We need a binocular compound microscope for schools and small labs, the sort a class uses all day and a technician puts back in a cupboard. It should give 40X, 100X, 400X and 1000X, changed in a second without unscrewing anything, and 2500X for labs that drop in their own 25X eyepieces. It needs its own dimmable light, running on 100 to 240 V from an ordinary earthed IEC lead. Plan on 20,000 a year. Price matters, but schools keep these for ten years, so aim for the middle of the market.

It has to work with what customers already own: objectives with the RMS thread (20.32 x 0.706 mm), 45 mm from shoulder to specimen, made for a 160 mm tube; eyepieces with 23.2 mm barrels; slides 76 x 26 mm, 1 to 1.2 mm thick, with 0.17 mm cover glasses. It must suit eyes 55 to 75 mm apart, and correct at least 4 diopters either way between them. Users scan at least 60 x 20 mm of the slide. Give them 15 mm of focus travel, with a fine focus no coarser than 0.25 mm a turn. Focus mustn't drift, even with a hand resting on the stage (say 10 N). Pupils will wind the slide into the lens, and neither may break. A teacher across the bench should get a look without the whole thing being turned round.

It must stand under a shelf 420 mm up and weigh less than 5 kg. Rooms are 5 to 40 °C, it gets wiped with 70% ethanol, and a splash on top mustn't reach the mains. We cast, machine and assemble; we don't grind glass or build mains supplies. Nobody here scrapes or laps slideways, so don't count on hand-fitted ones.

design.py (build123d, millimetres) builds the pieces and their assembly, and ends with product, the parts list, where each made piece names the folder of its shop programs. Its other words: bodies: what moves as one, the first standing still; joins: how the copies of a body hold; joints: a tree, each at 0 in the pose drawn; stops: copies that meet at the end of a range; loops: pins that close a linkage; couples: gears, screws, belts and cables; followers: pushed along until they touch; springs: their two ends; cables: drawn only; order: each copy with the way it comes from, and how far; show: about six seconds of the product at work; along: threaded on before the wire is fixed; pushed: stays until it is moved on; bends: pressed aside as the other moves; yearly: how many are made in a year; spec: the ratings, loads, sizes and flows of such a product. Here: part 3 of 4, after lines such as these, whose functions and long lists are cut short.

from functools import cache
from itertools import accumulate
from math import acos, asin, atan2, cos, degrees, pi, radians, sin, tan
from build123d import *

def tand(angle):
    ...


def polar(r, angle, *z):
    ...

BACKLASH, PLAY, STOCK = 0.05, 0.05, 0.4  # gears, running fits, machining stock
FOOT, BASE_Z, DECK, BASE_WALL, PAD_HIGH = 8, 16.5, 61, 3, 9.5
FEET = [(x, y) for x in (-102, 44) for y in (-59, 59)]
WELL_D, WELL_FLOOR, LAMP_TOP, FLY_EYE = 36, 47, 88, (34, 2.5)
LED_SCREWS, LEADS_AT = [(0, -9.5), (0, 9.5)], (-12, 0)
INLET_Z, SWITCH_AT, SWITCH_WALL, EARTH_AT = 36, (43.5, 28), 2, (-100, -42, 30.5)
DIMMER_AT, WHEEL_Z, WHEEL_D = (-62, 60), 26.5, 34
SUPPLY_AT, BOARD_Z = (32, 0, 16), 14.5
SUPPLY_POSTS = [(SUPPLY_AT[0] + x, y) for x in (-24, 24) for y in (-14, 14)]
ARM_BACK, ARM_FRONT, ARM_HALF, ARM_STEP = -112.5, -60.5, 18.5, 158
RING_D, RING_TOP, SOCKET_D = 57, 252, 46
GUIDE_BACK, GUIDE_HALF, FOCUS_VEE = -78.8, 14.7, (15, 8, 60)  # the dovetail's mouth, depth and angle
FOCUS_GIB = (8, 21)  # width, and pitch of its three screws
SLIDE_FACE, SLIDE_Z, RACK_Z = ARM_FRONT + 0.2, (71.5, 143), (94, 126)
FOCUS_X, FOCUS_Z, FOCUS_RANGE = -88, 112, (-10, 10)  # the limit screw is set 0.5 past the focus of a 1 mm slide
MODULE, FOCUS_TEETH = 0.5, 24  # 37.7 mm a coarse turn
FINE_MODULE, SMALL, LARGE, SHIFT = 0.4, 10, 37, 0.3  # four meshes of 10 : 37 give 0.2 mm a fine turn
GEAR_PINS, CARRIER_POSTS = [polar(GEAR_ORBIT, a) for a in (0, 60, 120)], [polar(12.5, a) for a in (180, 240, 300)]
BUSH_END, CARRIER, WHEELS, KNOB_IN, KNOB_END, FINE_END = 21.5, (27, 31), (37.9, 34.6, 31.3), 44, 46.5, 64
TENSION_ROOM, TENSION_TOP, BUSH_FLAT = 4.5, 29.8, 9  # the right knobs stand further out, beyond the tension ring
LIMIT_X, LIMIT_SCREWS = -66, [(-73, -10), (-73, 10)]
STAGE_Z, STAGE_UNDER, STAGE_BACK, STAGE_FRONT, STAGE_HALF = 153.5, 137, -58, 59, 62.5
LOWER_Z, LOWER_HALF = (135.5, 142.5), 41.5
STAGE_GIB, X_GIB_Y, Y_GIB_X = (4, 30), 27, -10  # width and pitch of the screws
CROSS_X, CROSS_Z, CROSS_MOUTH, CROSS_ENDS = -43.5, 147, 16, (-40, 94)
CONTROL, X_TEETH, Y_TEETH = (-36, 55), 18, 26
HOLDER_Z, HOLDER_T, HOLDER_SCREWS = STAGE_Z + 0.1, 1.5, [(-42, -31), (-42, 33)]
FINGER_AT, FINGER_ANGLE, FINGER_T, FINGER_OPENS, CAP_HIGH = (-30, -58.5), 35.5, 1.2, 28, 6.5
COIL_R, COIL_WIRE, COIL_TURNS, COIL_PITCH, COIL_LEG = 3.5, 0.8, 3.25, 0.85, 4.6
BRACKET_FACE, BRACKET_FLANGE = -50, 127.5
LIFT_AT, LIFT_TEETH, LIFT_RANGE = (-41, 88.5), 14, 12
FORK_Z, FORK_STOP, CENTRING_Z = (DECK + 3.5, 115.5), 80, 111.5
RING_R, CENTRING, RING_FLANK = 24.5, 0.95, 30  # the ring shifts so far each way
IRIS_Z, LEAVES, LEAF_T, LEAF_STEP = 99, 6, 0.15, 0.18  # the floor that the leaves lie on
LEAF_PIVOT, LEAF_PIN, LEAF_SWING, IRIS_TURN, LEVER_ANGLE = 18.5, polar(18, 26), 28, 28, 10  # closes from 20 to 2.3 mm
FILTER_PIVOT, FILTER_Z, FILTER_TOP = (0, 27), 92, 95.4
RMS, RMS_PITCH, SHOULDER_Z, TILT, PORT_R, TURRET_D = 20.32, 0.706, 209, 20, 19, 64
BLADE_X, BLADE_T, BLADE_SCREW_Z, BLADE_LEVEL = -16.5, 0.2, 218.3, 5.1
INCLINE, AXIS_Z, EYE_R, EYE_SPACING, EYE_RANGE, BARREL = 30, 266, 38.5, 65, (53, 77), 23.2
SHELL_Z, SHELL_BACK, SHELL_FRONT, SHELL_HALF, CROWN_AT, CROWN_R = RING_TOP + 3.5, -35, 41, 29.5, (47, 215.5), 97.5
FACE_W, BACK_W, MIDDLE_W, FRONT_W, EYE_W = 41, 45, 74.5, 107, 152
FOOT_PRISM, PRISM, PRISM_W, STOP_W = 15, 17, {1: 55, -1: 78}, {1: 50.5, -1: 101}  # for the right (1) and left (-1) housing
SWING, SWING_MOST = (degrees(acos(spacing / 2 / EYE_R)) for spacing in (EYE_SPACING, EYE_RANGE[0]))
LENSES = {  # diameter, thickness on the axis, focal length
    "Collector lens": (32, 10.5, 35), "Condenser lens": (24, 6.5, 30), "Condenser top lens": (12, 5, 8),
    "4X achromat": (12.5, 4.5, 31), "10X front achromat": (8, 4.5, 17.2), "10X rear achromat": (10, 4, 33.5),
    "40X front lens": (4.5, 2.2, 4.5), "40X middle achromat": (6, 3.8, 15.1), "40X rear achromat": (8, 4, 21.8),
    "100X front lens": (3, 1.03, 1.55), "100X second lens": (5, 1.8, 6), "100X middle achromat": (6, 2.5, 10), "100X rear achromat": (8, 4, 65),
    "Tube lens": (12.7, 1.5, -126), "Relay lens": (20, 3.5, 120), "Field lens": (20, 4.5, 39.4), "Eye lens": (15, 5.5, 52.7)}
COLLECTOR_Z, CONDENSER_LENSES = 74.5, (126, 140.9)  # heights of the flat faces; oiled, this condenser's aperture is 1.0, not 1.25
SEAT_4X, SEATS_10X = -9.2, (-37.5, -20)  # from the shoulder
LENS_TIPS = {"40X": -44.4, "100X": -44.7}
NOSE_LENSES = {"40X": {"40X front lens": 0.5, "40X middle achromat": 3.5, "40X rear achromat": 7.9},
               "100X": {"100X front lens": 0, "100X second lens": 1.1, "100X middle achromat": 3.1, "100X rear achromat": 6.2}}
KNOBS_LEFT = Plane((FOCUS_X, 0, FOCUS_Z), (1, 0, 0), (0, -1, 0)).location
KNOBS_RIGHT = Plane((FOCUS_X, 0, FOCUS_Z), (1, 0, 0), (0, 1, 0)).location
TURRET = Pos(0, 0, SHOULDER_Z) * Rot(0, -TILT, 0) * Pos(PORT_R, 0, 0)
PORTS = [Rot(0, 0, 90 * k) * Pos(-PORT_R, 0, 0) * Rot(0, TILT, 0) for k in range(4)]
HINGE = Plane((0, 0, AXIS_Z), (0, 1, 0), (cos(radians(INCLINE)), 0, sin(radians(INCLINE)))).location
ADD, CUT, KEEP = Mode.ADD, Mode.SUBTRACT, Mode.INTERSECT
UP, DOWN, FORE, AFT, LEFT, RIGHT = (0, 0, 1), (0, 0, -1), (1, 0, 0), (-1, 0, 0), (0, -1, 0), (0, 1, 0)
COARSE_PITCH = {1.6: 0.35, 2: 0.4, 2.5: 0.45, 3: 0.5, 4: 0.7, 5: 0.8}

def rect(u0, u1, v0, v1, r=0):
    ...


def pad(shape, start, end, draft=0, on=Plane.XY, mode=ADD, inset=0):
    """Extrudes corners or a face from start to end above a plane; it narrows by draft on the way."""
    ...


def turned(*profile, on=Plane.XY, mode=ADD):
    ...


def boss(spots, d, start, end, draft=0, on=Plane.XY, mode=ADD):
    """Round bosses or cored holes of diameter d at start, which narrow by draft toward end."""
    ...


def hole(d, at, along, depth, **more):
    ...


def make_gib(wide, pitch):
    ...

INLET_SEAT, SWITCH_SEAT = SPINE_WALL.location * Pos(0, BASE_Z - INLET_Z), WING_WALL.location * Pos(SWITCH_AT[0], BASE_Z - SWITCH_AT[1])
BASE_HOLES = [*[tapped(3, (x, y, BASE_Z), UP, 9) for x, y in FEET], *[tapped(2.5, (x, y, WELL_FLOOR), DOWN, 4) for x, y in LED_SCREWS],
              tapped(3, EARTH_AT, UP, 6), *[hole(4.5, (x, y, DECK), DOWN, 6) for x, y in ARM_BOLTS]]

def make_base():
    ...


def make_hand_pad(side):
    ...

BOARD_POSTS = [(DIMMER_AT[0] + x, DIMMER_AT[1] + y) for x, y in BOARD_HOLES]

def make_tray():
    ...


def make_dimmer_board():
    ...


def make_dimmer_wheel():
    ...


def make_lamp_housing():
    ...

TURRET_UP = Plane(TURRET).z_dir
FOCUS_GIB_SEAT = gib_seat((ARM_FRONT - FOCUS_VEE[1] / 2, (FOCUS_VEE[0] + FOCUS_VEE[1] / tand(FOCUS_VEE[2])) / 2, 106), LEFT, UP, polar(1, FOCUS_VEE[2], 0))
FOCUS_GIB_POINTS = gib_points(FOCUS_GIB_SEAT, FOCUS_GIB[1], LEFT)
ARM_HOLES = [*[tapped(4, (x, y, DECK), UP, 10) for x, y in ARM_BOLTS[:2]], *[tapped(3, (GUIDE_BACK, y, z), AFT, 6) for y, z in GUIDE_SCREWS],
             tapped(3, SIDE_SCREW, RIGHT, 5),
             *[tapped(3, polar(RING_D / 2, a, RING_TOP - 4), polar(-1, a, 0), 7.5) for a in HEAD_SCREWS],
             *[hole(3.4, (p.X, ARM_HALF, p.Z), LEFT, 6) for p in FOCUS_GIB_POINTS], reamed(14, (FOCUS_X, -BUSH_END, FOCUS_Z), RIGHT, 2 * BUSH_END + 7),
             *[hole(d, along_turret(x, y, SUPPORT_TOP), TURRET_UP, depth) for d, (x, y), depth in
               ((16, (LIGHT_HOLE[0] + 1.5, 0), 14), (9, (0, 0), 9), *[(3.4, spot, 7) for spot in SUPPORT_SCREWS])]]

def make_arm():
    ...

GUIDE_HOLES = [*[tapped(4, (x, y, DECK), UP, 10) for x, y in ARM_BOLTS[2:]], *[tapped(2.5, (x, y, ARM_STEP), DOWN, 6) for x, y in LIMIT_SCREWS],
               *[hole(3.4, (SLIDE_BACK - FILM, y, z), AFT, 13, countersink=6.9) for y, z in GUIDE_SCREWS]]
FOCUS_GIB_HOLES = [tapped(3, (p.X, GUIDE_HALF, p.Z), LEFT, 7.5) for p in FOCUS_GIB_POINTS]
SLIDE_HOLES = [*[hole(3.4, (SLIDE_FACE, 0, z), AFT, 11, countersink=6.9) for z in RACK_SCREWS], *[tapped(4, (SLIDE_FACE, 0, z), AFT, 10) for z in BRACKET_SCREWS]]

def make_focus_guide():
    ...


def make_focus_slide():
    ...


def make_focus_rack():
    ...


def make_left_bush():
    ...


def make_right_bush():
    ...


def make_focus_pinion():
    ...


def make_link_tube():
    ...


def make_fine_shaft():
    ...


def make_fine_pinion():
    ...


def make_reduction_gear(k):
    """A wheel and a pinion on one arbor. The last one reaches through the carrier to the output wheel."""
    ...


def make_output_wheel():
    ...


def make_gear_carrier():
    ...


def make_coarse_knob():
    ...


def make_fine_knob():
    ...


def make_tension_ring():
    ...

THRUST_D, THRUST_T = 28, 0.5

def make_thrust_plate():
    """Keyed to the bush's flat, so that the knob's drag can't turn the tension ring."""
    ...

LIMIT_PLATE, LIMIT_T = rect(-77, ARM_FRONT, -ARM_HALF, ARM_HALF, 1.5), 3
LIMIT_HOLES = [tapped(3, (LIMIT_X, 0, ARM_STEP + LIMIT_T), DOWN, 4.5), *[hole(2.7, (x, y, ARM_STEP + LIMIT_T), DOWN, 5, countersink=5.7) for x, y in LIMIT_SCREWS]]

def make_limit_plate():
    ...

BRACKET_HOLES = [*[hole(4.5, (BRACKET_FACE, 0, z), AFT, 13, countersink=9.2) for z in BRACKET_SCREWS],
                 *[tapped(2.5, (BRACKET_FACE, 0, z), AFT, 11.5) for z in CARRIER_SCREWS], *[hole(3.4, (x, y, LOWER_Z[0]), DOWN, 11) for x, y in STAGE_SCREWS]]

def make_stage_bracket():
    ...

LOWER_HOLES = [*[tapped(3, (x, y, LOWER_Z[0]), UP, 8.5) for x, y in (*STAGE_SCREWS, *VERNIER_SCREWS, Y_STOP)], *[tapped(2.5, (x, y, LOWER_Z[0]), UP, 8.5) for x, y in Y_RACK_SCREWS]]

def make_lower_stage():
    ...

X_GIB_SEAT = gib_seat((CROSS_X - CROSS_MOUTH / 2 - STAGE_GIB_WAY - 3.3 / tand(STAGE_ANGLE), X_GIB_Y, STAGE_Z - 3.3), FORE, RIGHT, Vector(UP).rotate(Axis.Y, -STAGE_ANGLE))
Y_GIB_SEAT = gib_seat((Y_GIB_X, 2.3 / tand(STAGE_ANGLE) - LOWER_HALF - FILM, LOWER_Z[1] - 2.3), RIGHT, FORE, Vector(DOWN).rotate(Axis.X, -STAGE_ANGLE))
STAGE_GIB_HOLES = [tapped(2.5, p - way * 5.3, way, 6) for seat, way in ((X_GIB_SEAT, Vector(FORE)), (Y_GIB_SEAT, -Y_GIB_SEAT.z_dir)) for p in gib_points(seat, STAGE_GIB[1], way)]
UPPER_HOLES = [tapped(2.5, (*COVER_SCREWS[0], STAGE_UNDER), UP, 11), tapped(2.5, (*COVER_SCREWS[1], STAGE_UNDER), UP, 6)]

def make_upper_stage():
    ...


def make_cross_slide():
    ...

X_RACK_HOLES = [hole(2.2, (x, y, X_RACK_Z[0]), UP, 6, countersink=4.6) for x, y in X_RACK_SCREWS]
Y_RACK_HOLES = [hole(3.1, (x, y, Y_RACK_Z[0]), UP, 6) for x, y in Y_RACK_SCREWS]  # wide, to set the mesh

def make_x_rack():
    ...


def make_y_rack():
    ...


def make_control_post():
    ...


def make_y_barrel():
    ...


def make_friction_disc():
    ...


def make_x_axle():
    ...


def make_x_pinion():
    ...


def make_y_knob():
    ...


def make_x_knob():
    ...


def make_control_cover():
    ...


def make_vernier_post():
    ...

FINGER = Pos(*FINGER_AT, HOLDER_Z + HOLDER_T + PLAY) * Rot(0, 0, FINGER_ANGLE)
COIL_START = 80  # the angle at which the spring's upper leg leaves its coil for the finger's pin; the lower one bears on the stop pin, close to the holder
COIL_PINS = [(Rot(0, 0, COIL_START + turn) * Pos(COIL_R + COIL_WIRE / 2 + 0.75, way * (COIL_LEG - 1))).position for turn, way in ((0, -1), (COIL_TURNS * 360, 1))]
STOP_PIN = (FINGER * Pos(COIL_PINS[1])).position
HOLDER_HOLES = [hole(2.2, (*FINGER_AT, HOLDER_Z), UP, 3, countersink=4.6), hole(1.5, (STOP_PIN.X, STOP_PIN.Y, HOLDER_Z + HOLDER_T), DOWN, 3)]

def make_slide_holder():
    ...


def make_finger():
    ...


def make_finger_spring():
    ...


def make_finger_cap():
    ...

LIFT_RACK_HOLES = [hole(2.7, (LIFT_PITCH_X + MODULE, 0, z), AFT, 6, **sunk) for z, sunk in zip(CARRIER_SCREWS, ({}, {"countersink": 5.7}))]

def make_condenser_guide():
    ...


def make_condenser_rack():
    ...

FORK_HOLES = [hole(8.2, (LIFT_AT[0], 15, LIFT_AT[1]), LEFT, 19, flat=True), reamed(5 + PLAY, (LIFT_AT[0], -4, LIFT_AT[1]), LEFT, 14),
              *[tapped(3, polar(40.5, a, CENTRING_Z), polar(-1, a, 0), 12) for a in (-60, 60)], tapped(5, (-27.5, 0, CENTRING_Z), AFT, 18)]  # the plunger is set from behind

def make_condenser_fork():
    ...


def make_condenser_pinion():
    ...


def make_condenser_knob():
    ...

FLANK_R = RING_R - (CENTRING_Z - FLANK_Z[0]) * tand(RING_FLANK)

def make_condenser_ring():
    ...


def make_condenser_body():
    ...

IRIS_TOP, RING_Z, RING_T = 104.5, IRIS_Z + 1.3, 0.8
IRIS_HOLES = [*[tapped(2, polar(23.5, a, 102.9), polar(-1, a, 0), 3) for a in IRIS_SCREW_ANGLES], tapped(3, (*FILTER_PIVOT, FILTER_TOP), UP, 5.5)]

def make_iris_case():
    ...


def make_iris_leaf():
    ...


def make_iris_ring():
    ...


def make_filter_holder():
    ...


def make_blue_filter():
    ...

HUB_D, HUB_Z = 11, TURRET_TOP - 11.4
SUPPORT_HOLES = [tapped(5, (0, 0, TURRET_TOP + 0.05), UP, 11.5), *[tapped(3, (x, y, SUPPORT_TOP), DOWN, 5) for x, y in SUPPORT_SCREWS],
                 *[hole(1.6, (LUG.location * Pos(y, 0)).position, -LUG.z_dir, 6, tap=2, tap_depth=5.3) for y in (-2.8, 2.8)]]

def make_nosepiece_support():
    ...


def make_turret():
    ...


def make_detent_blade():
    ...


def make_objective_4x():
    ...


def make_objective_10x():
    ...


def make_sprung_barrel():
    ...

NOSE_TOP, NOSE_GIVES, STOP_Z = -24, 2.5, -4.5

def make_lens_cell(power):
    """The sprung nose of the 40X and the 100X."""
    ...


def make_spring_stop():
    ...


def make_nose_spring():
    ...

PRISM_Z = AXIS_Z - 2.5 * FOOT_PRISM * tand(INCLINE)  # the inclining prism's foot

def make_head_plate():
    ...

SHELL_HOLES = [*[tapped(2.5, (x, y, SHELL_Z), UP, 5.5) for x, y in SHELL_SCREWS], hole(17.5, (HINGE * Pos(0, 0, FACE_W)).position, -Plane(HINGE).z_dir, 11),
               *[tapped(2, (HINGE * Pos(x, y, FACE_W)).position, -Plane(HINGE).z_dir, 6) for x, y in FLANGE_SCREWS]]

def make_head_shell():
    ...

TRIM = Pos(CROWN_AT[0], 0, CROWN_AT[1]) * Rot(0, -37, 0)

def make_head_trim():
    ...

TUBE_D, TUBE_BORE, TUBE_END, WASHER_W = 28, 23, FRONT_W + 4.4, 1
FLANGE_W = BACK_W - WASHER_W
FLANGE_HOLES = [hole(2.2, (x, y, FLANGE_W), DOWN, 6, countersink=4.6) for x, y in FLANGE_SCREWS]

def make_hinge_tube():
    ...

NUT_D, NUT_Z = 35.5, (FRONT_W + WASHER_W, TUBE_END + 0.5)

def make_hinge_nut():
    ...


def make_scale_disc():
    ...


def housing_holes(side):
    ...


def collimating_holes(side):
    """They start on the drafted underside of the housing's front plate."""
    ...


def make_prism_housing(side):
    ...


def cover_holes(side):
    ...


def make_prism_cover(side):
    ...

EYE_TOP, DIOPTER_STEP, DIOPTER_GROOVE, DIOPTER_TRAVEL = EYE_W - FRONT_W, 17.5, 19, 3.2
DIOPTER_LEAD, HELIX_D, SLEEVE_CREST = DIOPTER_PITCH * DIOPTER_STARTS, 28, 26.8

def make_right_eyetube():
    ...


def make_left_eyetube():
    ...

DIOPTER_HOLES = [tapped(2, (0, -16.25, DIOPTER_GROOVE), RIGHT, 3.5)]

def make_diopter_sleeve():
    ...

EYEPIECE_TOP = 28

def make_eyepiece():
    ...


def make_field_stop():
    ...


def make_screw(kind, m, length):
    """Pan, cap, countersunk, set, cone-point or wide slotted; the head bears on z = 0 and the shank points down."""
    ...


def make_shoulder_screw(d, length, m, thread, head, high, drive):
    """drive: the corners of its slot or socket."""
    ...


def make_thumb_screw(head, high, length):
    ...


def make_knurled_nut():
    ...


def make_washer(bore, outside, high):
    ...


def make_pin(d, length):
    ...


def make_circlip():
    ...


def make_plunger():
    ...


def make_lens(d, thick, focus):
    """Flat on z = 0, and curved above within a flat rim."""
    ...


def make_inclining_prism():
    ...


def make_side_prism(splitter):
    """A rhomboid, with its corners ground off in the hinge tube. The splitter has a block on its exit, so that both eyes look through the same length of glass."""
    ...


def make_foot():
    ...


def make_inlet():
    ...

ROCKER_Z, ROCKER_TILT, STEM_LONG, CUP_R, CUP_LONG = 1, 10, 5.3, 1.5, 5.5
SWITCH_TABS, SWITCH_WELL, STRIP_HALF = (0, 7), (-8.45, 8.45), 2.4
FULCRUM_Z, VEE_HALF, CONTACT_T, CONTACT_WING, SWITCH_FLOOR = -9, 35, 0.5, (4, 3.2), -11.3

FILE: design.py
TIP_HIGH = (CUP_R + CONTACT_T) / sin(radians(VEE_HALF))  # the centre of the plunger's round tip, over the blade's edge
CONTACT_TILT = degrees(asin((ROCKER_Z - FULCRUM_Z) * sin(radians(ROCKER_TILT)) / TIP_HIGH)) - ROCKER_TILT
TIP_REACH = TIP_HIGH * sin(radians(CONTACT_TILT)) / sin(radians(ROCKER_TILT))  # and from the rocker's pivot
ROCKER_SPRING = {"wire": 0.3, "outer": 2, "active_coils": 12, "free_length": 10, "fitted_length": 7, "rate": 1.4}
ROCKER, CONTACT_BLADE = Pos(0, 0, ROCKER_Z) * Rot(0, ROCKER_TILT, 0), Pos(0, 0, FULCRUM_Z) * Rot(0, -CONTACT_TILT, 0)
ROCKER_TIP = ROCKER * Pos(0, 0, -TIP_REACH)


def make_switch():
    with BuildPart() as housing:
        pad(rect(-10.5, 10.5, -7.5, 7.5, 1), 0, 2)
        pad(rect(-9.45, 9.45, -6.35, 6.35), 0, -12.5)
        for side in (-1, 1):
            pad([(side * 9.4, -SWITCH_WALL - 0.1), (side * 10.2, -SWITCH_WALL - 0.1), (side * 9.4, -9)], -3, 3, on=Plane.XZ)
        pad(rect(*SWITCH_WELL, -5.65, 5.65), 2, -2.5, mode=CUT)  # its ledges stop a hard push, just after the blade has landed
        pad(rect(*SWITCH_WELL, -STRIP_HALF, STRIP_HALF), 0, SWITCH_FLOOR, mode=CUT)
        boss([(0, ROCKER_Z)], 1.3, -6.1, 6.1, on=Plane.XZ, mode=CUT)
        for x in SWITCH_TABS:
            pad(rect(x - 0.4, x + 0.4, -STRIP_HALF, STRIP_HALF), -12.5, -20)
        # The middle tab ends in the blade's cradle and the outer one in the fixed contact; both are drawn in one with the housing
        (wing, high), tab = CONTACT_WING, SWITCH_TABS[1]
        rest = (CONTACT_BLADE * Pos(-wing, 0, high - CONTACT_T)).position
        cradle = [(-1, SWITCH_FLOOR), (1, SWITCH_FLOOR), (1, FULCRUM_Z + tand(30)), (0, FULCRUM_Z), (-1, FULCRUM_Z + tand(30))]
        contact = [rect(tab - 0.4, tab + 0.4, SWITCH_FLOOR, rest.Z), rect(-rest.X - 0.5, tab, rest.Z - 0.8, rest.Z)]
        for profile in (cradle, *contact, rect(rest.X - 0.7, rest.X + 0.7, SWITCH_FLOOR, rest.Z)):
            pad(profile, -STRIP_HALF, STRIP_HALF, on=Plane.XZ)
        for side in (-1, 1):
            boss([(0, FULCRUM_Z)], 1.1, side * 1.4, side * 3.4, on=Plane.XZ, mode=CUT)
    return housing.part


def make_rocker():
    with BuildPart() as rocker:
        tipped = Plane(ROCKER * Plane.XZ.location)
        pad([(0, 1.3), (7.8, 2.7), (8, -2), (-8, -2), (-7.8, 2.7)], -5.5, 5.5, on=tipped)
        boss([(0, 0)], 1.2, -6.05, 6.05, on=tipped)
        boss([(0, 0)], 2 * CUP_R + 1.4, 0, -STEM_LONG, on=Plane(ROCKER))
        boss([(0, 0)], 2 * CUP_R + PLAY, -STEM_LONG, ROCKER_SPRING["fitted_length"] - TIP_REACH, on=Plane(ROCKER), mode=CUT)
    return rocker.part


def make_rocker_plunger():
    with BuildPart() as plunger:
        Sphere(CUP_R)
        boss([(0, 0)], 2 * CUP_R, 0, CUP_LONG)
        boss([(0, 0)], ROCKER_SPRING["outer"] + 0.1, 0, CUP_LONG, mode=CUT)
    return plunger.part


def make_rocker_spring():
    return make_washer(ROCKER_SPRING["outer"] - 2 * ROCKER_SPRING["wire"], ROCKER_SPRING["outer"], ROCKER_SPRING["fitted_length"])


def make_contact_blade():
    with BuildPart() as blade:
        (wing, high), root = CONTACT_WING, CONTACT_T / sin(radians(VEE_HALF))
        under = high - CONTACT_T
        pad([(0, 0), (under * tand(VEE_HALF), under), (wing, under), (wing, high), ((high - root) * tand(VEE_HALF), high), (0, root)], 0.1 - STRIP_HALF, STRIP_HALF - 0.1, on=Plane.XZ)
        mirror(about=Plane.YZ)
        for side in (-1, 1):  # ears keep its edge in the cradle
            boss([(0, 0)], 1, side * 1.5, side * 3.2, on=Plane.XZ)
    return blade.part


def make_power_supply():
    with BuildPart() as supply:
        pad(rect(-27.5, 27.5, -17.5, 17.5, 2), 0, 1.6)
        boss([(x - SUPPLY_AT[0], y) for x, y in SUPPLY_POSTS], 3.2, 0, 1.6, mode=CUT)
        pad(rect(-20, 20, -17.5, 17.5, 2), 1.6, 20)
    return supply.part


def make_potentiometer():
    with BuildPart() as body:
        pad(rect(-7, 5, -5, 5), 0, 7)
        boss([(0, 0)], 6.1, 3, 7, mode=CUT)
    return body.part


def make_potentiometer_shaft():
    with BuildPart() as shaft:
        flat = WHEEL_Z - BOARD_Z - 1.6
        boss([(0, 0)], 6, 3.1, 15)
        pad(rect(-4, 4, 1.5, 4), flat, 15, mode=CUT)
    return shaft.part


def make_led():
    with BuildPart() as led:
        boss([(0, 0)], 20, 0, 1.6)
        boss(LED_SCREWS, 3, 0, 1.6, mode=CUT)
        turned((0, 1.6), (8, 1.6), (8, 4), (5.6, 4), (5.6, 7, 2.7), (0, 7))
    return led.part


def make_grommet():
    with BuildPart() as grommet:
        turned((3, 1.5, 0.3), (8, 1.5, 0.6), (8, 0, 0.6), (5, 0), (5, -1.5), (8, -1.5, 0.6), (8, -3, 0.6), (3, -3, 0.3))
    return grommet.part

def make_earth_tag():
    with BuildPart() as tag:
        with BuildSketch():
            Circle(5.5 / 2)
            SlotCenterPoint((5.25, 0), (0, 0), 3)
            Circle(3.2 / 2, mode=CUT)
            with Locations((10.5, 0)):
                Circle(1.4 / 2, mode=CUT)
        extrude(amount=0.3)
    return tag.part


# ---------------------------------------------------------------- assembly
SCREWS = {  # kind, thread, length
    "Foot screw": ("pan", 3, 16), "LED screw": ("pan", 2.5, 5), "Earth screw": ("pan", 3, 6), "Arm bolt": ("cap", 4, 12), "Board screw": ("tapping", 2.9, 8),
    "Guide screw": ("sunk", 3, 16), "Side screw": ("set", 3, 3), "Focus gib screw": ("cone", 3, 8), "Stage gib screw": ("cone", 2.5, 5), "Rack screw": ("sunk", 3, 12), "Bracket screw": ("sunk", 4, 16), "Plate screw": ("sunk", 2.5, 8),
    "Knob screw": ("sunk", 2.5, 8), "Stage screw": ("cap", 3, 14), "Vernier screw": ("pan", 3, 10), "Y stop screw": ("cap", 3, 10), "Y rack screw": ("pan", 2.5, 10),
    "X rack screw": ("sunk", 2, 6), "X stop screw": ("pan", 2.5, 20), "Control screw": ("pan", 2.5, 12), "Finger screw": ("sunk", 2, 5),
    "Condenser stop screw": ("cap", 2.5, 12), "Condenser rack screw": ("sunk", 2.5, 12), "Centring screw": ("cone", 3, 16), "Pinion screw": ("wide", 3, 8),
    "Iris screw": ("set", 2, 2), "Support screw": ("cap", 3, 8), "Blade screw": ("pan", 2, 4), "Shell screw": ("sunk", 2.5, 8), "Head screw": ("cone", 3, 6),
    "Flange screw": ("sunk", 2, 8), "Hinge stop screw": ("set", 3, 6), "Cover screw": ("sunk", 2, 5), "Diopter screw": ("set", 2, 3), "Eyetube screw": ("wide", 2, 8)}
STANDARDS = {"pan": "ISO7045 M", "cap": "ISO4762 M", "sunk": "ISO10642 M", "set": "ISO4026 M", "tapping": "TAPPING ",
             "cone": "slotted cone-point set screw M", "wide": "slotted large-head screw M"}
WASHERS = {  # wave springs: bore, outside, working height, force there
    "Tension washer": (20.4, 28, 1.2, 50), "Fine washer": (3.4, 7, 0.5, 1.5), "Y washer": (8.4, 14, 0.8, 12), "X washer": (3.2, 7, 0.5, 15), "Condenser washer": (5.3, 10, 0.5, 25),
    "Iris washer": (38.6, 42.6, 1, 3), "Filter washer": (4.3, 9, 0.6, 10), "Turret washer": (6.4, 12, 0.55, 20), "Hinge washer": (28.4, 35, WASHER_W, 80)}
OVER = Rot(180, 0, 0)
FINGER_FOOT, COIL = Pos(*FINGER_AT, HOLDER_Z + HOLDER_T), FINGER * Pos(0, 0, FINGER_T + COIL_WIRE / 2 + 0.2) * Rot(0, 0, COIL_START + 360 * COIL_TURNS)
LIFT = Plane((LIFT_AT[0], 0, LIFT_AT[1]), FORE, LEFT).location
SHIFTED = KNOBS_RIGHT * Pos(0, 0, TENSION_ROOM)
NOSES = {"40X": (1, TURRET * PORTS[2]), "100X": (2, TURRET * PORTS[3])}
ARMS = {side: HINGE * Rot(0, 0, -side * SWING) for side in (-1, 1)}
EYES = {side: ARMS[side] * Pos(side * EYE_R, 0, FRONT_W) for side in (-1, 1)}
EYEPIECES = [EYES[side] * Pos(0, 0, EYE_TOP) for side in (-1, 1)]
LEAF_TURNS = [Rot(0, 0, 360 * k / LEAVES) * Pos(0, 0, IRIS_Z + 0.02 + k * LEAF_STEP) for k in range(LEAVES)]


def meshed(phase, toward):
    """The angle of a pinion that lies in that direction from a wheel."""
    return toward + 180 + (180 + (toward - phase) * LARGE) / SMALL


*GEAR_PHASES, FINE_PHASE = list(accumulate((120, 0, -60, 180), meshed, initial=0))[1:]
GEARS = [KNOBS_LEFT * Pos(spot) * Rot(0, 0, phase) for spot, phase in zip(GEAR_PINS, reversed(GEAR_PHASES))]


def screws(name, holes, above=0, frame=Location()):
    """Copies of a screw in these holes, with the head so far above the mouth."""
    screw = make_screw(*SCREWS[name])
    return [frame * Plane(Vector(h["at"]) - Vector(h["along"]) * above, z_dir=-Vector(h["along"])).location * screw for h in holes]


def lens(name):
    return make_lens(*LENSES[name])


def nose_lens(name):
    power = name.split()[0]
    return NOSES[power][1] * Pos(0, 0, LENS_TIPS[power] + NOSE_LENSES[power][name]) * lens(name)


def washer(name):
    return make_washer(*WASHERS[name][:3])


if __name__ == "__main__":
    coarse_knob, fine_knob, carrier, eyepiece, leaf = make_coarse_knob(), make_fine_knob(), make_gear_carrier(), make_eyepiece(), make_iris_leaf()
    knob_holes, sprung_barrel = [hole(2.7, (x, y, KNOB_END), DOWN, 5) for x, y in CARRIER_POSTS], make_sprung_barrel()
    assembly = Compound(children=[
        make_base(),  # Base-1
        make_hand_pad(-1),  # Left hand pad-1
        make_hand_pad(1),  # Right hand pad-1
        make_tray(),  # Tray-1
        *[Pos(x, y, FOOT) * make_foot() for x, y in FEET],  # Foot
        *screws("Foot screw", BASE_HOLES[:4], BASE_Z - FOOT + 2.2),  # Foot screw
        Pos(0, 0, WELL_FLOOR) * make_led(),  # LED-1
        *screws("LED screw", BASE_HOLES[4:6], 1.6),  # LED screw
        Pos(*LEADS_AT, WELL_FLOOR - 1.5) * make_grommet(),  # Grommet-1
        Pos(EARTH_AT) * OVER * make_washer(3.2, 6, 0.4),  # Toothed washer-1
        Pos(EARTH_AT) * Pos(0, 0, -0.7) * make_earth_tag(),  # Earth tag-1
        *screws("Earth screw", BASE_HOLES[6:7], 0.7),  # Earth screw
        INLET_SEAT * make_inlet(),  # Mains inlet-1
        SWITCH_SEAT * make_switch(),  # Switch-1
        SWITCH_SEAT * make_rocker(),  # Rocker-1
        SWITCH_SEAT * ROCKER_TIP * make_rocker_plunger(),  # Rocker plunger-1
        SWITCH_SEAT * ROCKER_TIP * make_rocker_spring(),  # Rocker spring-1
        SWITCH_SEAT * CONTACT_BLADE * make_contact_blade(),  # Contact blade-1
        Pos(SUPPLY_AT) * make_power_supply(),  # Power supply-1
        Pos(*DIMMER_AT, BOARD_Z) * make_dimmer_board(),  # Dimmer board-1
        *[Pos(x, y, z + 1.6) * make_screw(*SCREWS["Board screw"]) for posts, z in ((SUPPLY_POSTS, SUPPLY_AT[2]), (BOARD_POSTS, BOARD_Z)) for x, y in posts],  # Board screw
        Pos(*DIMMER_AT, BOARD_Z + 1.6) * make_potentiometer(),  # Potentiometer-1
        Pos(*DIMMER_AT, BOARD_Z + 1.6) * make_potentiometer_shaft(),  # Potentiometer shaft-1
        Pos(*DIMMER_AT, WHEEL_Z) * make_dimmer_wheel(),  # Dimmer wheel-1
        Pos(0, 0, DECK) * make_lamp_housing(),  # Lamp housing-1
        Pos(0, 0, LAMP_TOP - 0.1) * OVER * make_pin(*FLY_EYE),  # Fly-eye lens-1
        Pos(0, 0, COLLECTOR_Z) * lens("Collector lens"),  # Collector lens-1

        make_arm(),  # Arm-1
        *screws("Arm bolt", [*ARM_HOLES[:2], *GUIDE_HOLES[:2]], 1.3 * BASE_WALL - STOCK),  # Arm bolt
        make_focus_guide(),  # Focus guide-1
        *screws("Guide screw", GUIDE_HOLES[4:]),  # Guide screw
        *screws("Side screw", ARM_HOLES[4:5], GUIDE_HALF + 3 - ARM_HALF),  # Side screw
        FOCUS_GIB_SEAT.location * make_gib(*FOCUS_GIB),  # Focus gib-1
        *screws("Focus gib screw", FOCUS_GIB_HOLES, FOCUS_GIB_POINTS[0].Y + 8 - GUIDE_HALF),  # Focus gib screw
        make_focus_slide(),  # Focus slide-1
        make_focus_rack(),  # Focus rack-1
        *screws("Rack screw", SLIDE_HOLES[:2]),  # Rack screw
        make_limit_plate(),  # Limit plate-1
        *screws("Plate screw", LIMIT_HOLES[1:]),  # Plate screw
        Pos(LIMIT_X, 0, SLIDE_Z[1] + FOCUS_RANGE[1] + 16) * make_thumb_screw(6.5, 6, 16),  # Limit screw-1
        Pos(LIMIT_X, 0, ARM_STEP + LIMIT_T) * make_knurled_nut(),  # Limit nut-1
        KNOBS_LEFT * make_left_bush(),  # Left bush-1
        KNOBS_RIGHT * make_right_bush(),  # Right bush-1
        KNOBS_LEFT * make_focus_pinion(),  # Focus pinion-1
        KNOBS_LEFT * make_output_wheel(),  # Output wheel-1
        KNOBS_RIGHT * make_link_tube(),  # Link tube-1
        SHIFTED * Pos(0, 0, CARRIER[1]) * make_circlip(),  # Circlip-1
        KNOBS_RIGHT * make_fine_shaft(),  # Fine shaft-1
        KNOBS_LEFT * Rot(0, 0, FINE_PHASE) * make_fine_pinion(),  # Fine pinion-1
        GEARS[0] * make_reduction_gear(0),  # First gear-1
        GEARS[1] * make_reduction_gear(1),  # Second gear-1
        GEARS[2] * make_reduction_gear(2),  # Third gear-1
        *[place * carrier for place in (KNOBS_LEFT, SHIFTED)],  # Gear carrier
        *[place * coarse_knob for place in (KNOBS_LEFT, SHIFTED)],  # Coarse knob
        *[screw for place in (KNOBS_LEFT, SHIFTED) for screw in screws("Knob screw", knob_holes, frame=place)],  # Knob screw
        *[place * Pos(0, 0, KNOB_END) * washer("Fine washer") for place in (KNOBS_LEFT, SHIFTED)],  # Fine washer
        *[place * fine_knob for place in (KNOBS_LEFT, SHIFTED)],  # Fine knob
        KNOBS_RIGHT * make_tension_ring(),  # Tension ring-1
        KNOBS_RIGHT * Pos(0, 0, TENSION_TOP) * make_thrust_plate(),  # Thrust plate-1
        KNOBS_RIGHT * Pos(0, 0, TENSION_TOP + THRUST_T) * washer("Tension washer"),  # Tension washer-1

        make_stage_bracket(),  # Stage bracket-1
        *screws("Bracket screw", BRACKET_HOLES[:2]),  # Bracket screw
        make_lower_stage(),  # Lower stage-1
        *screws("Stage screw", LOWER_HOLES[:4], LOWER_Z[0] - BRACKET_FLANGE),  # Stage screw
        make_vernier_post(),  # Vernier post-1
        *screws("Vernier screw", LOWER_HOLES[4:6], 5),  # Vernier screw
        *screws("Y stop screw", LOWER_HOLES[6:7]),  # Y stop screw
        make_y_rack(),  # Y rack-1
        *screws("Y rack screw", Y_RACK_HOLES),  # Y rack screw
        make_upper_stage(),  # Upper stage-1
        make_cross_slide(),  # Cross slide-1
        *[seat.location * make_gib(*STAGE_GIB) for seat in (X_GIB_SEAT, Y_GIB_SEAT)],  # Stage gib
        *screws("Stage gib screw", STAGE_GIB_HOLES, -0.3),  # Stage gib screw
        make_x_rack(),  # X rack-1
        *screws("X rack screw", X_RACK_HOLES),  # X rack screw
        Pos(CONTROL) * make_control_post(),  # Control post-1
        Pos(CONTROL) * Rot(0, 0, -90) * make_y_barrel(),  # Y barrel-1
        Pos(CONTROL) * make_y_knob(),  # Y knob-1
        Pos(*CONTROL, 89.2) * washer("Y washer"),  # Y washer-1
        Pos(CONTROL) * make_friction_disc(),  # Friction disc-1
        Pos(CONTROL) * make_x_axle(),  # X axle-1
        Pos(CONTROL) * Rot(0, 0, 180) * make_x_pinion(),  # X pinion-1
        Pos(*CONTROL, 84) * washer("X washer"),  # X washer-1
        Pos(CONTROL) * make_x_knob(),  # X knob-1
        make_control_cover(),  # Control cover-1
        *screws("X stop screw", UPPER_HOLES[:1], 8),  # X stop screw
        *screws("Control screw", UPPER_HOLES[1:], 8),  # Control screw
        make_slide_holder(),  # Slide holder-1
        *[Pos(x, y, HOLDER_Z + HOLDER_T) * make_thumb_screw(7.5, 5.5, 6) for x, y in HOLDER_SCREWS],  # Holder screw
        Pos(STOP_PIN.X, STOP_PIN.Y, HOLDER_Z) * make_pin(1.5, 5),  # Stop pin-1
        FINGER * make_finger(),  # Finger-1
        FINGER * Pos(COIL_PINS[0]) * make_pin(1.5, 5),  # Finger pin-1
        COIL * make_finger_spring(),  # Finger spring-1
        FINGER_FOOT * make_finger_cap(),  # Finger cap-1
        *screws("Finger screw", HOLDER_HOLES[:1]),  # Finger screw

        make_condenser_guide(),  # Condenser guide-1
        make_condenser_rack(),  # Condenser rack-1
        *screws("Condenser stop screw", LIFT_RACK_HOLES[:1]),  # Condenser stop screw
        *screws("Condenser rack screw", LIFT_RACK_HOLES[1:]),  # Condenser rack screw
        make_condenser_fork(),  # Condenser fork-1
        LIFT * Rot(0, 0, 180) * make_condenser_pinion(),  # Condenser pinion-1
        LIFT * Pos(0, 0, 15) * washer("Condenser washer"),  # Condenser washer-1
        LIFT * make_condenser_knob(),  # Condenser knob-1
        LIFT * Pos(0, 0, 39.5) * make_screw(*SCREWS["Pinion screw"]),  # Pinion screw-1
        make_condenser_ring(),  # Condenser ring-1
        *screws("Centring screw", FORK_HOLES[2:4], FLANK_R - RING_R),  # Centring screw
        Pos(-RING_R - CENTRING, 0, CENTRING_Z) * Rot(0, 90, 0) * make_plunger(),  # Plunger-1
        Pos(36, 0, CENTRING_Z + 1) * Rot(0, 90, 0) * make_thumb_screw(7, 10, 20),  # Clamp screw-1
        make_condenser_body(),  # Condenser body-1
        Pos(0, 0, CONDENSER_LENSES[0]) * OVER * lens("Condenser lens"),  # Condenser lens-1
        Pos(0, 0, CONDENSER_LENSES[1]) * OVER * lens("Condenser top lens"),  # Condenser top lens-1
        make_iris_case(),  # Iris case-1
        *screws("Iris screw", IRIS_HOLES[:3]),  # Iris screw
        *[place * leaf for place in LEAF_TURNS],  # Iris leaf
        *[place * Pos(LEAF_PIN) * make_pin(1.5, 2) for place in LEAF_TURNS],  # Leaf pin
        Pos(0, 0, RING_Z) * Rot(0, 0, LEVER_ANGLE) * make_iris_ring(),  # Iris ring-1
        Pos(0, 0, RING_Z + RING_T) * washer("Iris washer"),  # Iris washer-1
        make_filter_holder(),  # Filter holder-1
        Pos(0, 0, FILTER_TOP - 2.2) * make_blue_filter(),  # Blue filter-1
        Pos(*FILTER_PIVOT, FILTER_Z - 0.6) * washer("Filter washer"),  # Filter washer-1
        Pos(*FILTER_PIVOT, FILTER_Z - 0.6) * OVER * make_shoulder_screw(4, 4, 3, 4.5, 7, 1.8, rect(-4, 4, -0.4, 0.4)),  # Filter pivot-1

        TURRET * make_nosepiece_support(),  # Nosepiece support-1
        *screws("Support screw", SUPPORT_HOLES[1:3], 4.5, TURRET),  # Support screw
        TURRET * make_turret(),  # Turret-1
        TURRET * Pos(0, 0, HUB_Z - 0.55) * washer("Turret washer"),  # Turret washer-1
        TURRET * Pos(0, 0, HUB_Z - 0.55) * OVER * make_shoulder_screw(6, 12, 5, 9.5, 10, 4.5, [polar(1.75, a) for a in range(0, 360, 60)]),  # Turret stud-1
        make_detent_blade(),  # Detent blade-1
        *screws("Blade screw", SUPPORT_HOLES[3:], BLADE_T, TURRET),  # Blade screw
        TURRET * PORTS[0] * make_objective_4x(),  # Objective 4X-1
        TURRET * PORTS[0] * Pos(0, 0, SEAT_4X) * lens("4X achromat"),  # 4X achromat-1
        TURRET * PORTS[1] * make_objective_10x(),  # Objective 10X-1
        TURRET * PORTS[1] * Pos(0, 0, SEATS_10X[0]) * lens("10X front achromat"),  # 10X front achromat-1
        TURRET * PORTS[1] * Pos(0, 0, SEATS_10X[1]) * lens("10X rear achromat"),  # 10X rear achromat-1
        *[place * sprung_barrel for _, place in NOSES.values()],  # Objective barrel
        TURRET * PORTS[2] * make_lens_cell("40X"),  # Lens cell 40X-1
        TURRET * PORTS[3] * make_lens_cell("100X"),  # Lens cell 100X-1
        nose_lens("40X front lens"),  # 40X front lens-1
        nose_lens("40X middle achromat"),  # 40X middle achromat-1
        nose_lens("40X rear achromat"),  # 40X rear achromat-1
        nose_lens("100X front lens"),  # 100X front lens-1
        nose_lens("100X second lens"),  # 100X second lens-1
        nose_lens("100X middle achromat"),  # 100X middle achromat-1
        nose_lens("100X rear achromat"),  # 100X rear achromat-1
        *[place * Pos(0, 0, NOSE_TOP) * make_nose_spring() for _, place in NOSES.values()],  # Nose spring
        *[place * make_spring_stop() for _, place in NOSES.values()],  # Spring stop

        make_head_plate(),  # Head plate-1
        *screws("Head screw", ARM_HOLES[5:8], -1.25),  # Head screw
        Pos(0, 0, PRISM_Z - 0.1) * OVER * lens("Tube lens"),  # Tube lens-1
        Pos(0, 0, PRISM_Z) * make_inclining_prism(),  # Inclining prism-1
        make_head_shell(),  # Head shell-1
        *screws("Shell screw", SHELL_HOLES[:4], SHELL_Z - RING_TOP),  # Shell screw
        TRIM * make_head_trim(),  # Head trim-1
        HINGE * make_hinge_tube(),  # Hinge tube-1
        *screws("Flange screw", FLANGE_HOLES, frame=HINGE),  # Flange screw
        HINGE * Pos(0, 0, FACE_W + 1.5) * lens("Relay lens"),  # Relay lens-1
        *[HINGE * Pos(0, 0, w) * washer("Hinge washer") for w in (FRONT_W, FLANGE_W)],  # Hinge washer
        HINGE * make_hinge_nut(),  # Hinge nut-1
        HINGE * make_scale_disc(),  # Scale disc-1
        ARMS[-1] * make_prism_housing(-1),  # Left prism housing-1
        ARMS[1] * make_prism_housing(1),  # Right prism housing-1
        ARMS[-1] * make_prism_cover(-1),  # Left prism cover-1
        ARMS[1] * make_prism_cover(1),  # Right prism cover-1
        *[screw for side in ARMS for screw in screws("Cover screw", cover_holes(side), frame=ARMS[side])],  # Cover screw
        *[screw for side in ARMS for screw in screws("Hinge stop screw", housing_holes(side)[2:], -2, ARMS[side])],  # Hinge stop screw
        ARMS[-1] * Rot(0, 0, 180) * Pos(0, 0, PRISM_W[-1]) * make_side_prism(False),  # Rhomboid prism-1
        ARMS[1] * Pos(0, 0, PRISM_W[1]) * make_side_prism(True),  # Splitter prism-1
        EYES[-1] * make_left_eyetube(),  # Left eyetube-1
        EYES[1] * make_right_eyetube(),  # Right eyetube-1
        *[screw for side in ARMS for screw in screws("Eyetube screw", collimating_holes(side), frame=ARMS[side])],  # Eyetube screw
        EYES[-1] * make_diopter_sleeve(),  # Diopter sleeve-1
        *screws("Diopter screw", DIOPTER_HOLES, frame=EYES[-1]),  # Diopter screw
        *[place * eyepiece for place in EYEPIECES],  # Eyepiece
        *[place * make_field_stop() for place in EYEPIECES],  # Field stop
        *[place * Pos(0, 0, 15) * OVER * lens("Field lens") for place in EYEPIECES],  # Field lens
        *[place * Pos(0, 0, EYEPIECE_TOP - 1.5) * OVER * lens("Eye lens") for place in EYEPIECES],  # Eye lens
    ])


# ---------------------------------------------------------------- product
def copies(*names):
    """A name stands for its first copy, (name, count) for so many, and (name, first, last) for some."""
    spans = [(n, 1, 1) if isinstance(n, str) else (n[0], 1, n[1]) if len(n) == 2 else n for n in names]
    return [f"{name}-{k}" for name, first, last in spans for k in range(first, last + 1)]


def point(place, *at):
    return list((place * Pos(*at)).position)


def axis(place):
    return list(Plane(place).z_dir)


def joint(name, on, place, kind="hinge", **more):
    """A joint about or along the z axis of place, which moves the body of the same name."""
    return {"name": name, "type": kind, "on": on, "moves": name, "at": list(place.position), "axis": axis(place), **more}


def put(way, travel, *names, **more):
    return {"put": copies(*names), "from": list(Vector(way)), "travel": travel, **more}


def built(name, steps, way=None, travel=None, **more):
    """A group that is built aside on the first of its steps, and the step that brings it in."""
    return [{"group": name, "steps": [{"put": copies(steps[0])}, *steps[1:]]}, {"put": [f"@{name}"], **({"from": list(Vector(way)), "travel": travel} if way else {}), **more}]


def driven(name, holes, frame=Location(), first=1):
    """One step for each screw of a set that points several ways."""
    return [put(-Plane(frame * Plane(h["at"], z_dir=h["along"]).location).z_dir, SCREWS[name][2] + 2, (name, k, k)) for k, h in enumerate(holes, first)]


def wire(finish, *points):
    return {"d": 1.4, "finish": f"{finish} plastic", "through": [["frame", list(p)] for p in points]}


def act(name, moved, to, held, at, by, curve, start=0):
    return {"act": name, "joint": moved, "from": start, "to": to, "grip": f"{held}-1", "at": list(at), "hold": "Base-1", "by": by, "curve": curve, "source": "worked"}


WHITE, BLUE, BLACK, BLACK_PAINT, ANODISED = "#f1f1ee paint", "#4d688b plastic", "black plastic", "black paint", "black anodised"

MADE = {
    ("aluminium A380", WHITE): ("Base", "Arm", "Head shell"),
    ("aluminium A380", BLACK_PAINT): ("Stage bracket", "Upper stage", "Condenser fork", "Left prism housing", "Right prism housing"),
    ("zinc", BLACK_PAINT): ("Lower stage", "Vernier post", "Iris case", "Nosepiece support", "Head plate"),
    ("zinc", "zinc"): ("Gear carrier",), ("zinc", "chrome"): ("Finger cap",),
    ("ABS", BLUE): ("Left hand pad", "Right hand pad", "Head trim", "Fine knob"),
    ("ABS V0", BLACK): ("Tray",),
    ("ABS", BLACK): ("Dimmer wheel", "Coarse knob", "Tension ring", "X knob", "Y knob", "Condenser knob", "Control cover", "Filter holder", "Scale disc", "Left prism cover", "Right prism cover"),
    ("alloy steel 42CrMo4", "steel"): ("First gear", "Second gear", "Third gear"),
    ("aluminium 6063-T6", ANODISED): ("Focus guide", "Cross slide", "Condenser guide"),
    ("aluminium 6061-T6", ANODISED): ("Lamp housing", "Condenser body", "Hinge tube", "Left eyetube", "Right eyetube", "Diopter sleeve", "Eyepiece", "Field stop", "Spring stop", "Hinge nut"),
    ("aluminium 6061-T6", "aluminium"): ("Condenser ring",),
    ("brass C360", "brass"): ("Focus slide", "Focus rack", "X rack", "Y rack", "Left bush", "Right bush", "X pinion", "Friction disc"),
    ("brass C360", "chrome"): ("Control post", "Turret", "Objective 4X", "Objective 10X", "Objective barrel", "Lens cell 40X", "Lens cell 100X"),
    ("free-cutting steel 11SMnPb30", "blackened steel"): ("Focus pinion", "Output wheel", "Link tube", "Fine shaft", "Fine pinion", "Y barrel", "X axle", "Condenser pinion", "Condenser rack"),
    ("steel DC01", WHITE): ("Limit plate",), ("stainless steel 304", "stainless steel"): ("Slide holder", "Thrust plate", "Focus gib", "Stage gib"),
    ("stainless spring steel 301", "stainless steel"): ("Finger", "Finger spring"),
    ("spring steel", "blackened steel"): ("Iris leaf", "Iris ring", "Detent blade"), ("spring steel", "steel"): ("Nose spring",),
    ("soda-lime glass", "blue glass"): ("Blue filter",), ("FR4", "green plastic"): ("Dimmer board",)}


def thread(male, d, pitch, start, end, at=(0, 0)):
    return {"male": male, "d": d, "pitch": pitch, "from": [*at, start], "to": [*at, end]}


RMS_MALE = thread(True, RMS, RMS_PITCH, 4, 1.2)
THREADS = {
    "Base": [thread(False, WELL_D, 1.5, DECK, DECK - 8.5)], "Lamp housing": [thread(True, WELL_D, 1.5, -6, -2)],
    "Right bush": [thread(True, 20, 1, 30.2, BUSH_END)], "Tension ring": [thread(False, 20, 1, 21.8, TENSION_TOP)],
    "Upper stage": [thread(False, 12, 1, STAGE_UNDER, 143.2, CONTROL)], "Control post": [thread(True, 12, 1, 143.2, 138.6), thread(True, 7, 0.5, 84.8, 87.8)],
    "Friction disc": [thread(False, 7, 0.5, 85.2, 89.2)],
    "Turret": [{**thread(False, RMS, RMS_PITCH, 0, 0), "from": point(port, 0, 0, 0), "to": point(port, 0, 0, 5)} for port in PORTS],
    "Objective 4X": [RMS_MALE], "Objective 10X": [RMS_MALE], "Objective barrel": [RMS_MALE, thread(False, 17, 0.5, -0.5, STOP_Z + 1)], "Spring stop": [thread(True, 17, 0.5, -0.5, STOP_Z)],
    "Hinge tube": [thread(True, 27, 0.75, TUBE_END, FRONT_W + 2.2)], "Hinge nut": [thread(False, 27, 0.75, *NUT_Z)]}


def bought(name, finish="steel", **more):
    return {"bought": name, "finish": finish, **more}


def special(name, m, start, end, finish="chrome", male=True):
    return bought(name, finish, material="steel", threads=[thread(male, m, COARSE_PITCH[m], start, end)])


def glass(name):
    return bought(name, "clear", material="glass")


SWITCH_NAME = ("snap-in rocker switch 21 x 15, cut-out 19.2 x 13, 1-pole, 250 V 6 A, 3 N; "
               "coil spring {wire} x {outer}, {active_coils} active coils, free length {free_length}, {rate} N/mm").format(**ROCKER_SPRING)
SWITCH_PARTS = {  # material, finish, grams
    "Switch": ("pa66", BLACK, 2.8), "Rocker": ("pa66", BLACK, 0.9), "Rocker plunger": ("pa66", "white plastic", 0.03),
    "Rocker spring": ("spring steel", "steel", 0.04), "Contact blade": ("brass", "silver", 0.2)}
PIECES = {
    **{name: {"folder": name.lower().replace(" ", "_"), "material": material, "finish": finish} for (material, finish), names in MADE.items() for name in names},
    **{name: special(f"{STANDARDS[kind]}{m}x{length}", m, 0, -length) if kind in ("cone", "wide") else {"bought": f"{STANDARDS[kind]}{m}x{length}"} for name, (kind, m, length) in SCREWS.items()},
    **{name: glass(f"{name.lower()}, {d} mm, focal length {focus} mm") for name, (d, _, focus) in LENSES.items()},
    # Each lenslet spreads the collector's beam by 14 degrees, which the condenser lays evenly on a field of 5 mm; the lenslets are not drawn
    "Fly-eye lens": glass("fly-eye lens array 34 x 2.5, square lenslets 1 mm, focal length 2 mm"),
    "Inclining prism": glass("60 degree deviating prism, 15 mm"), "Splitter prism": glass("rhomboid beam-splitter prism 50:50 with compensating block, 17 mm"), "Rhomboid prism": glass("rhomboid prism, 17 mm"),
    "Limit screw": special("knurled thumb screw M3x16", 3, 0, -16), "Holder screw": special("knurled thumb screw M3x6", 3, 0, -6),
    "Clamp screw": special("knurled thumb screw M3x20", 3, 0, -20, "blackened steel"), "Limit nut": special("knurled nut M3", 3, 0, 3.5, male=False),
    "Turret stud": special("shoulder screw 6 x 12, M5, ISO 7379", 5, -12, -21.5, "blackened steel"), "Filter pivot": special("slotted shoulder screw DIN 923 M3 x 4", 3, -4, -8.5),
    "Plunger": special("slotted spring plunger M5 x 18 with a ball-ended pin, stroke 2.3, 5 to 18 N", 5, 0, -18, "blackened steel"),
    "Circlip": bought("shaft circlip DIN 471 7 x 0.8, groove 6.7 x 0.9", "blackened steel", material="spring steel", flexible=True),
    **{name: bought(f"wave spring washer {bore} x {outside}, {force} N at {high} mm", material="spring steel") for name, (bore, outside, high, force) in WASHERS.items()},
    **dict.fromkeys(("Stop pin", "Finger pin"), bought("full-length grooved pin DIN 1473 1.5 x 5, A2, for a drilled hole", "stainless steel", material="stainless steel")),
    "Leaf pin": bought("plain pin 1.5 x 2", material="steel"),
    "Foot": bought("rubber foot 15 x 8, screw hole M3, 5 kg", "black rubber", material="rubber"),
    "Earth tag": bought("solder tag M3, straight", "tin", material="brass"), "Toothed washer": bought("toothed washer DIN 6798 A 3.2", material="steel"),
    "Grommet": bought("rubber grommet for a 5 mm hole, 5 x 3, 1.5 mm panel", "black rubber", material="rubber"),
    "LED": bought("white LED 1 W 350 mA on a 20 mm star", "white plastic", grams=2), "Mains inlet": bought("IEC C14 inlet with fuse T1 A 250 V, snap-in, 3 mm panel", BLACK, grams=17),
    "Power supply": bought("potted power supply 100-240 V AC to 5 V 1 A, IP67, with lugs and flying leads", BLACK, grams=45),
    **{name: bought(SWITCH_NAME, finish, material=material, grams=grams) for name, (material, finish, grams) in SWITCH_PARTS.items()},
    **dict.fromkeys(("Potentiometer", "Potentiometer shaft"), bought("9 mm board potentiometer 1k without bush, 6 mm D shaft 15 long", BLACK, grams=2))}
for name, threads in THREADS.items():
    PIECES[name]["threads"] = threads
PIECES["Detent blade"]["flexible"] = True

ALONG_X, ALONG_Y = Plane((CROSS_X, 0, STAGE_Z), z_dir=RIGHT).location, Plane((0, 0, LOWER_Z[1]), z_dir=FORE).location
FOCUS_RATE, X_RATE, Y_RATE, LIFT_RATE = (radians(MODULE * teeth / 2) for teeth in (FOCUS_TEETH, X_TEETH, Y_TEETH, LIFT_TEETH))  # mm a degree
SIDES = {"Left": (1, -1), "Right": (2, 1)}
OUT, TURRET_DOWN = axis(HINGE), -TURRET_UP
SPREAD = [degrees(acos(spacing / 2 / EYE_R)) - SWING for spacing in reversed(EYE_RANGE)]

# The tension ring and the limit, gib, centring, clamp and head screws are set by hand on their threads, but stand in their bodies as set
BODIES = {
    "frame": copies("Base"),
    "dimmer": copies("Potentiometer shaft", "Dimmer wheel"), "rocker": copies("Rocker", "Rocker spring"), "rocker plunger": copies("Rocker plunger"), "contact blade": copies("Contact blade"),
    "coarse": copies("Link tube", "Circlip", ("Gear carrier", 2), ("Coarse knob", 2), ("Knob screw", 6), ("Fine washer", 2)), "fine": copies("Fine shaft", "Fine pinion", ("Fine knob", 2)),
    "first gear": copies("First gear"), "second gear": copies("Second gear"), "third gear": copies("Third gear"), "pinion": copies("Focus pinion", "Output wheel"),
    "stage": copies("Focus slide", "Focus rack", ("Rack screw", 2), "Stage bracket", ("Bracket screw", 2), "Lower stage", ("Stage screw", 4), "Vernier post", ("Vernier screw", 2),
                    "Y stop screw", "Y rack", ("Y rack screw", 2), "Condenser guide", "Condenser rack", "Condenser stop screw", "Condenser rack screw"),
    "table": copies("Upper stage", ("Stage gib", 2), ("Stage gib screw", 6), "Control post", "Y washer", "Friction disc", "X washer", "Control cover", "X stop screw", "Control screw"),
    "y knob": copies("Y barrel", "Y knob"), "x knob": copies("X axle", "X pinion", "X knob"),
    "cross": copies("Cross slide", "X rack", ("X rack screw", 2), "Slide holder", ("Holder screw", 2), "Stop pin", "Finger spring", "Finger cap", "Finger screw"),
    "finger": copies("Finger", "Finger pin"),
    "condenser": copies("Condenser fork", "Condenser washer", "Condenser ring", ("Centring screw", 2), "Plunger", "Clamp screw", "Condenser body", "Condenser lens", "Condenser top lens",
                        "Iris case", ("Iris screw", 3), "Iris washer", "Filter washer", "Filter pivot"),
    "condenser knob": copies("Condenser pinion", "Condenser knob", "Pinion screw"), "iris": copies("Iris ring"), "filter": copies("Filter holder", "Blue filter"),
    **{f"leaf {k}": [f"Iris leaf-{k}", f"Leaf pin-{k}"] for k in range(1, LEAVES + 1)},
    "turret": copies("Turret", "Objective 4X", "4X achromat", "Objective 10X", "10X front achromat", "10X rear achromat", ("Objective barrel", 2), ("Nose spring", 2), ("Spring stop", 2)),
    **{f"nose {power}": copies(f"Lens cell {power}", *NOSE_LENSES[power]) for power in NOSES},
    "head": copies("Head plate", "Tube lens", "Inclining prism", "Head shell", ("Shell screw", 4), "Head trim", "Hinge tube", ("Flange screw", 3), "Relay lens", ("Hinge washer", 2), "Hinge nut", "Scale disc"),
    "left eye": copies("Left prism housing", "Left prism cover", ("Cover screw", 2), "Hinge stop screw", "Rhomboid prism", "Left eyetube", ("Eyetube screw", 3)),
    "right eye": copies("Right prism housing", "Right prism cover", ("Cover screw", 3, 4), ("Hinge stop screw", 2, 2), "Splitter prism", "Right eyetube", ("Eyetube screw", 4, 6)),
    "diopter": copies("Diopter sleeve", "Diopter screw"),
    **{f"eyepiece {k}": [f"{name}-{k}" for name in ("Eyepiece", "Field stop", "Field lens", "Eye lens")] for k in (1, 2)}}

JOINS = [
    *[copies(*pair) + ["press"] for pair in (
        ("Left bush", "Arm"), ("Right bush", "Arm"), ("Output wheel", "Focus pinion"), ("Gear carrier", "Link tube"), (("Gear carrier", 2, 2), "Link tube"), ("Fine pinion", "Fine shaft"),
        ("Fine knob", "Fine pinion"), (("Fine knob", 2, 2), "Fine shaft"), ("Y knob", "Y barrel"), ("X pinion", "X axle"), ("X knob", "X axle"), ("Condenser knob", "Condenser pinion"),
        ("Dimmer wheel", "Potentiometer shaft"), ("Stop pin", "Slide holder"), ("Finger pin", "Finger"))],
    *[copies(*pair) + ["glue"] for pair in (
        ("Left hand pad", "Base"), ("Right hand pad", "Base"), ("Head trim", "Head shell"), ("Scale disc", "Hinge nut"), ("Fly-eye lens", "Lamp housing"), ("Collector lens", "Lamp housing"),
        ("Condenser lens", "Condenser body"), ("Condenser top lens", "Condenser body"), ("4X achromat", "Objective 4X"), ("10X front achromat", "Objective 10X"), ("10X rear achromat", "Objective 10X"),
        ("Tube lens", "Head plate"), ("Inclining prism", "Head plate"), ("Relay lens", "Hinge tube"), ("Rhomboid prism", "Left prism housing"), ("Splitter prism", "Right prism housing"))],
    *[[f"{name}-1", f"Lens cell {power}-1", "glue"] for power in NOSES for name in NOSE_LENSES[power]],
    *[[f"{name}-{k}", f"Eyepiece-{k}", "glue"] for k in (1, 2) for name in ("Eye lens", "Field lens", "Field stop")],
    *[[f"Leaf pin-{k}", f"Iris leaf-{k}", "weld"] for k in range(1, LEAVES + 1)],
    *[copies(*pair) + ["glue"] for pair in (
        ("Diopter screw", "Diopter sleeve"), ("Finger screw", "Finger cap"), ("Friction disc", "Control post"), ("Control post", "Upper stage"), ("Plunger", "Condenser fork"), ("Pinion screw", "Condenser pinion"),
        ("Filter pivot", "Iris case"), ("Turret stud", "Nosepiece support"), ("Spring stop", "Objective barrel"), (("Spring stop", 2, 2), ("Objective barrel", 2, 2)), ("Hinge nut", "Hinge tube"),
        ("Hinge stop screw", "Left prism housing"), (("Hinge stop screw", 2, 2), "Right prism housing"))],
    *[[screw, f"{way}-1", "glue"] for name, count, way in (("Focus gib screw", 3, "Focus guide"), ("Stage gib screw", 6, "Upper stage")) for screw in copies((name, count))],
    ["Circlip-1", "Link tube-1", "snap"], ["Mains inlet-1", "Base-1", "snap"], ["Switch-1", "Base-1", "snap"], ["Potentiometer-1", "Dimmer board-1", "solder"], ["Blue filter-1", "Filter holder-1", "rests"]]

RAISED, DIOPTER_TURN = {"condenser knob": LIFT_RANGE / LIFT_RATE}, 360 * DIOPTER_TRAVEL / DIOPTER_LEAD
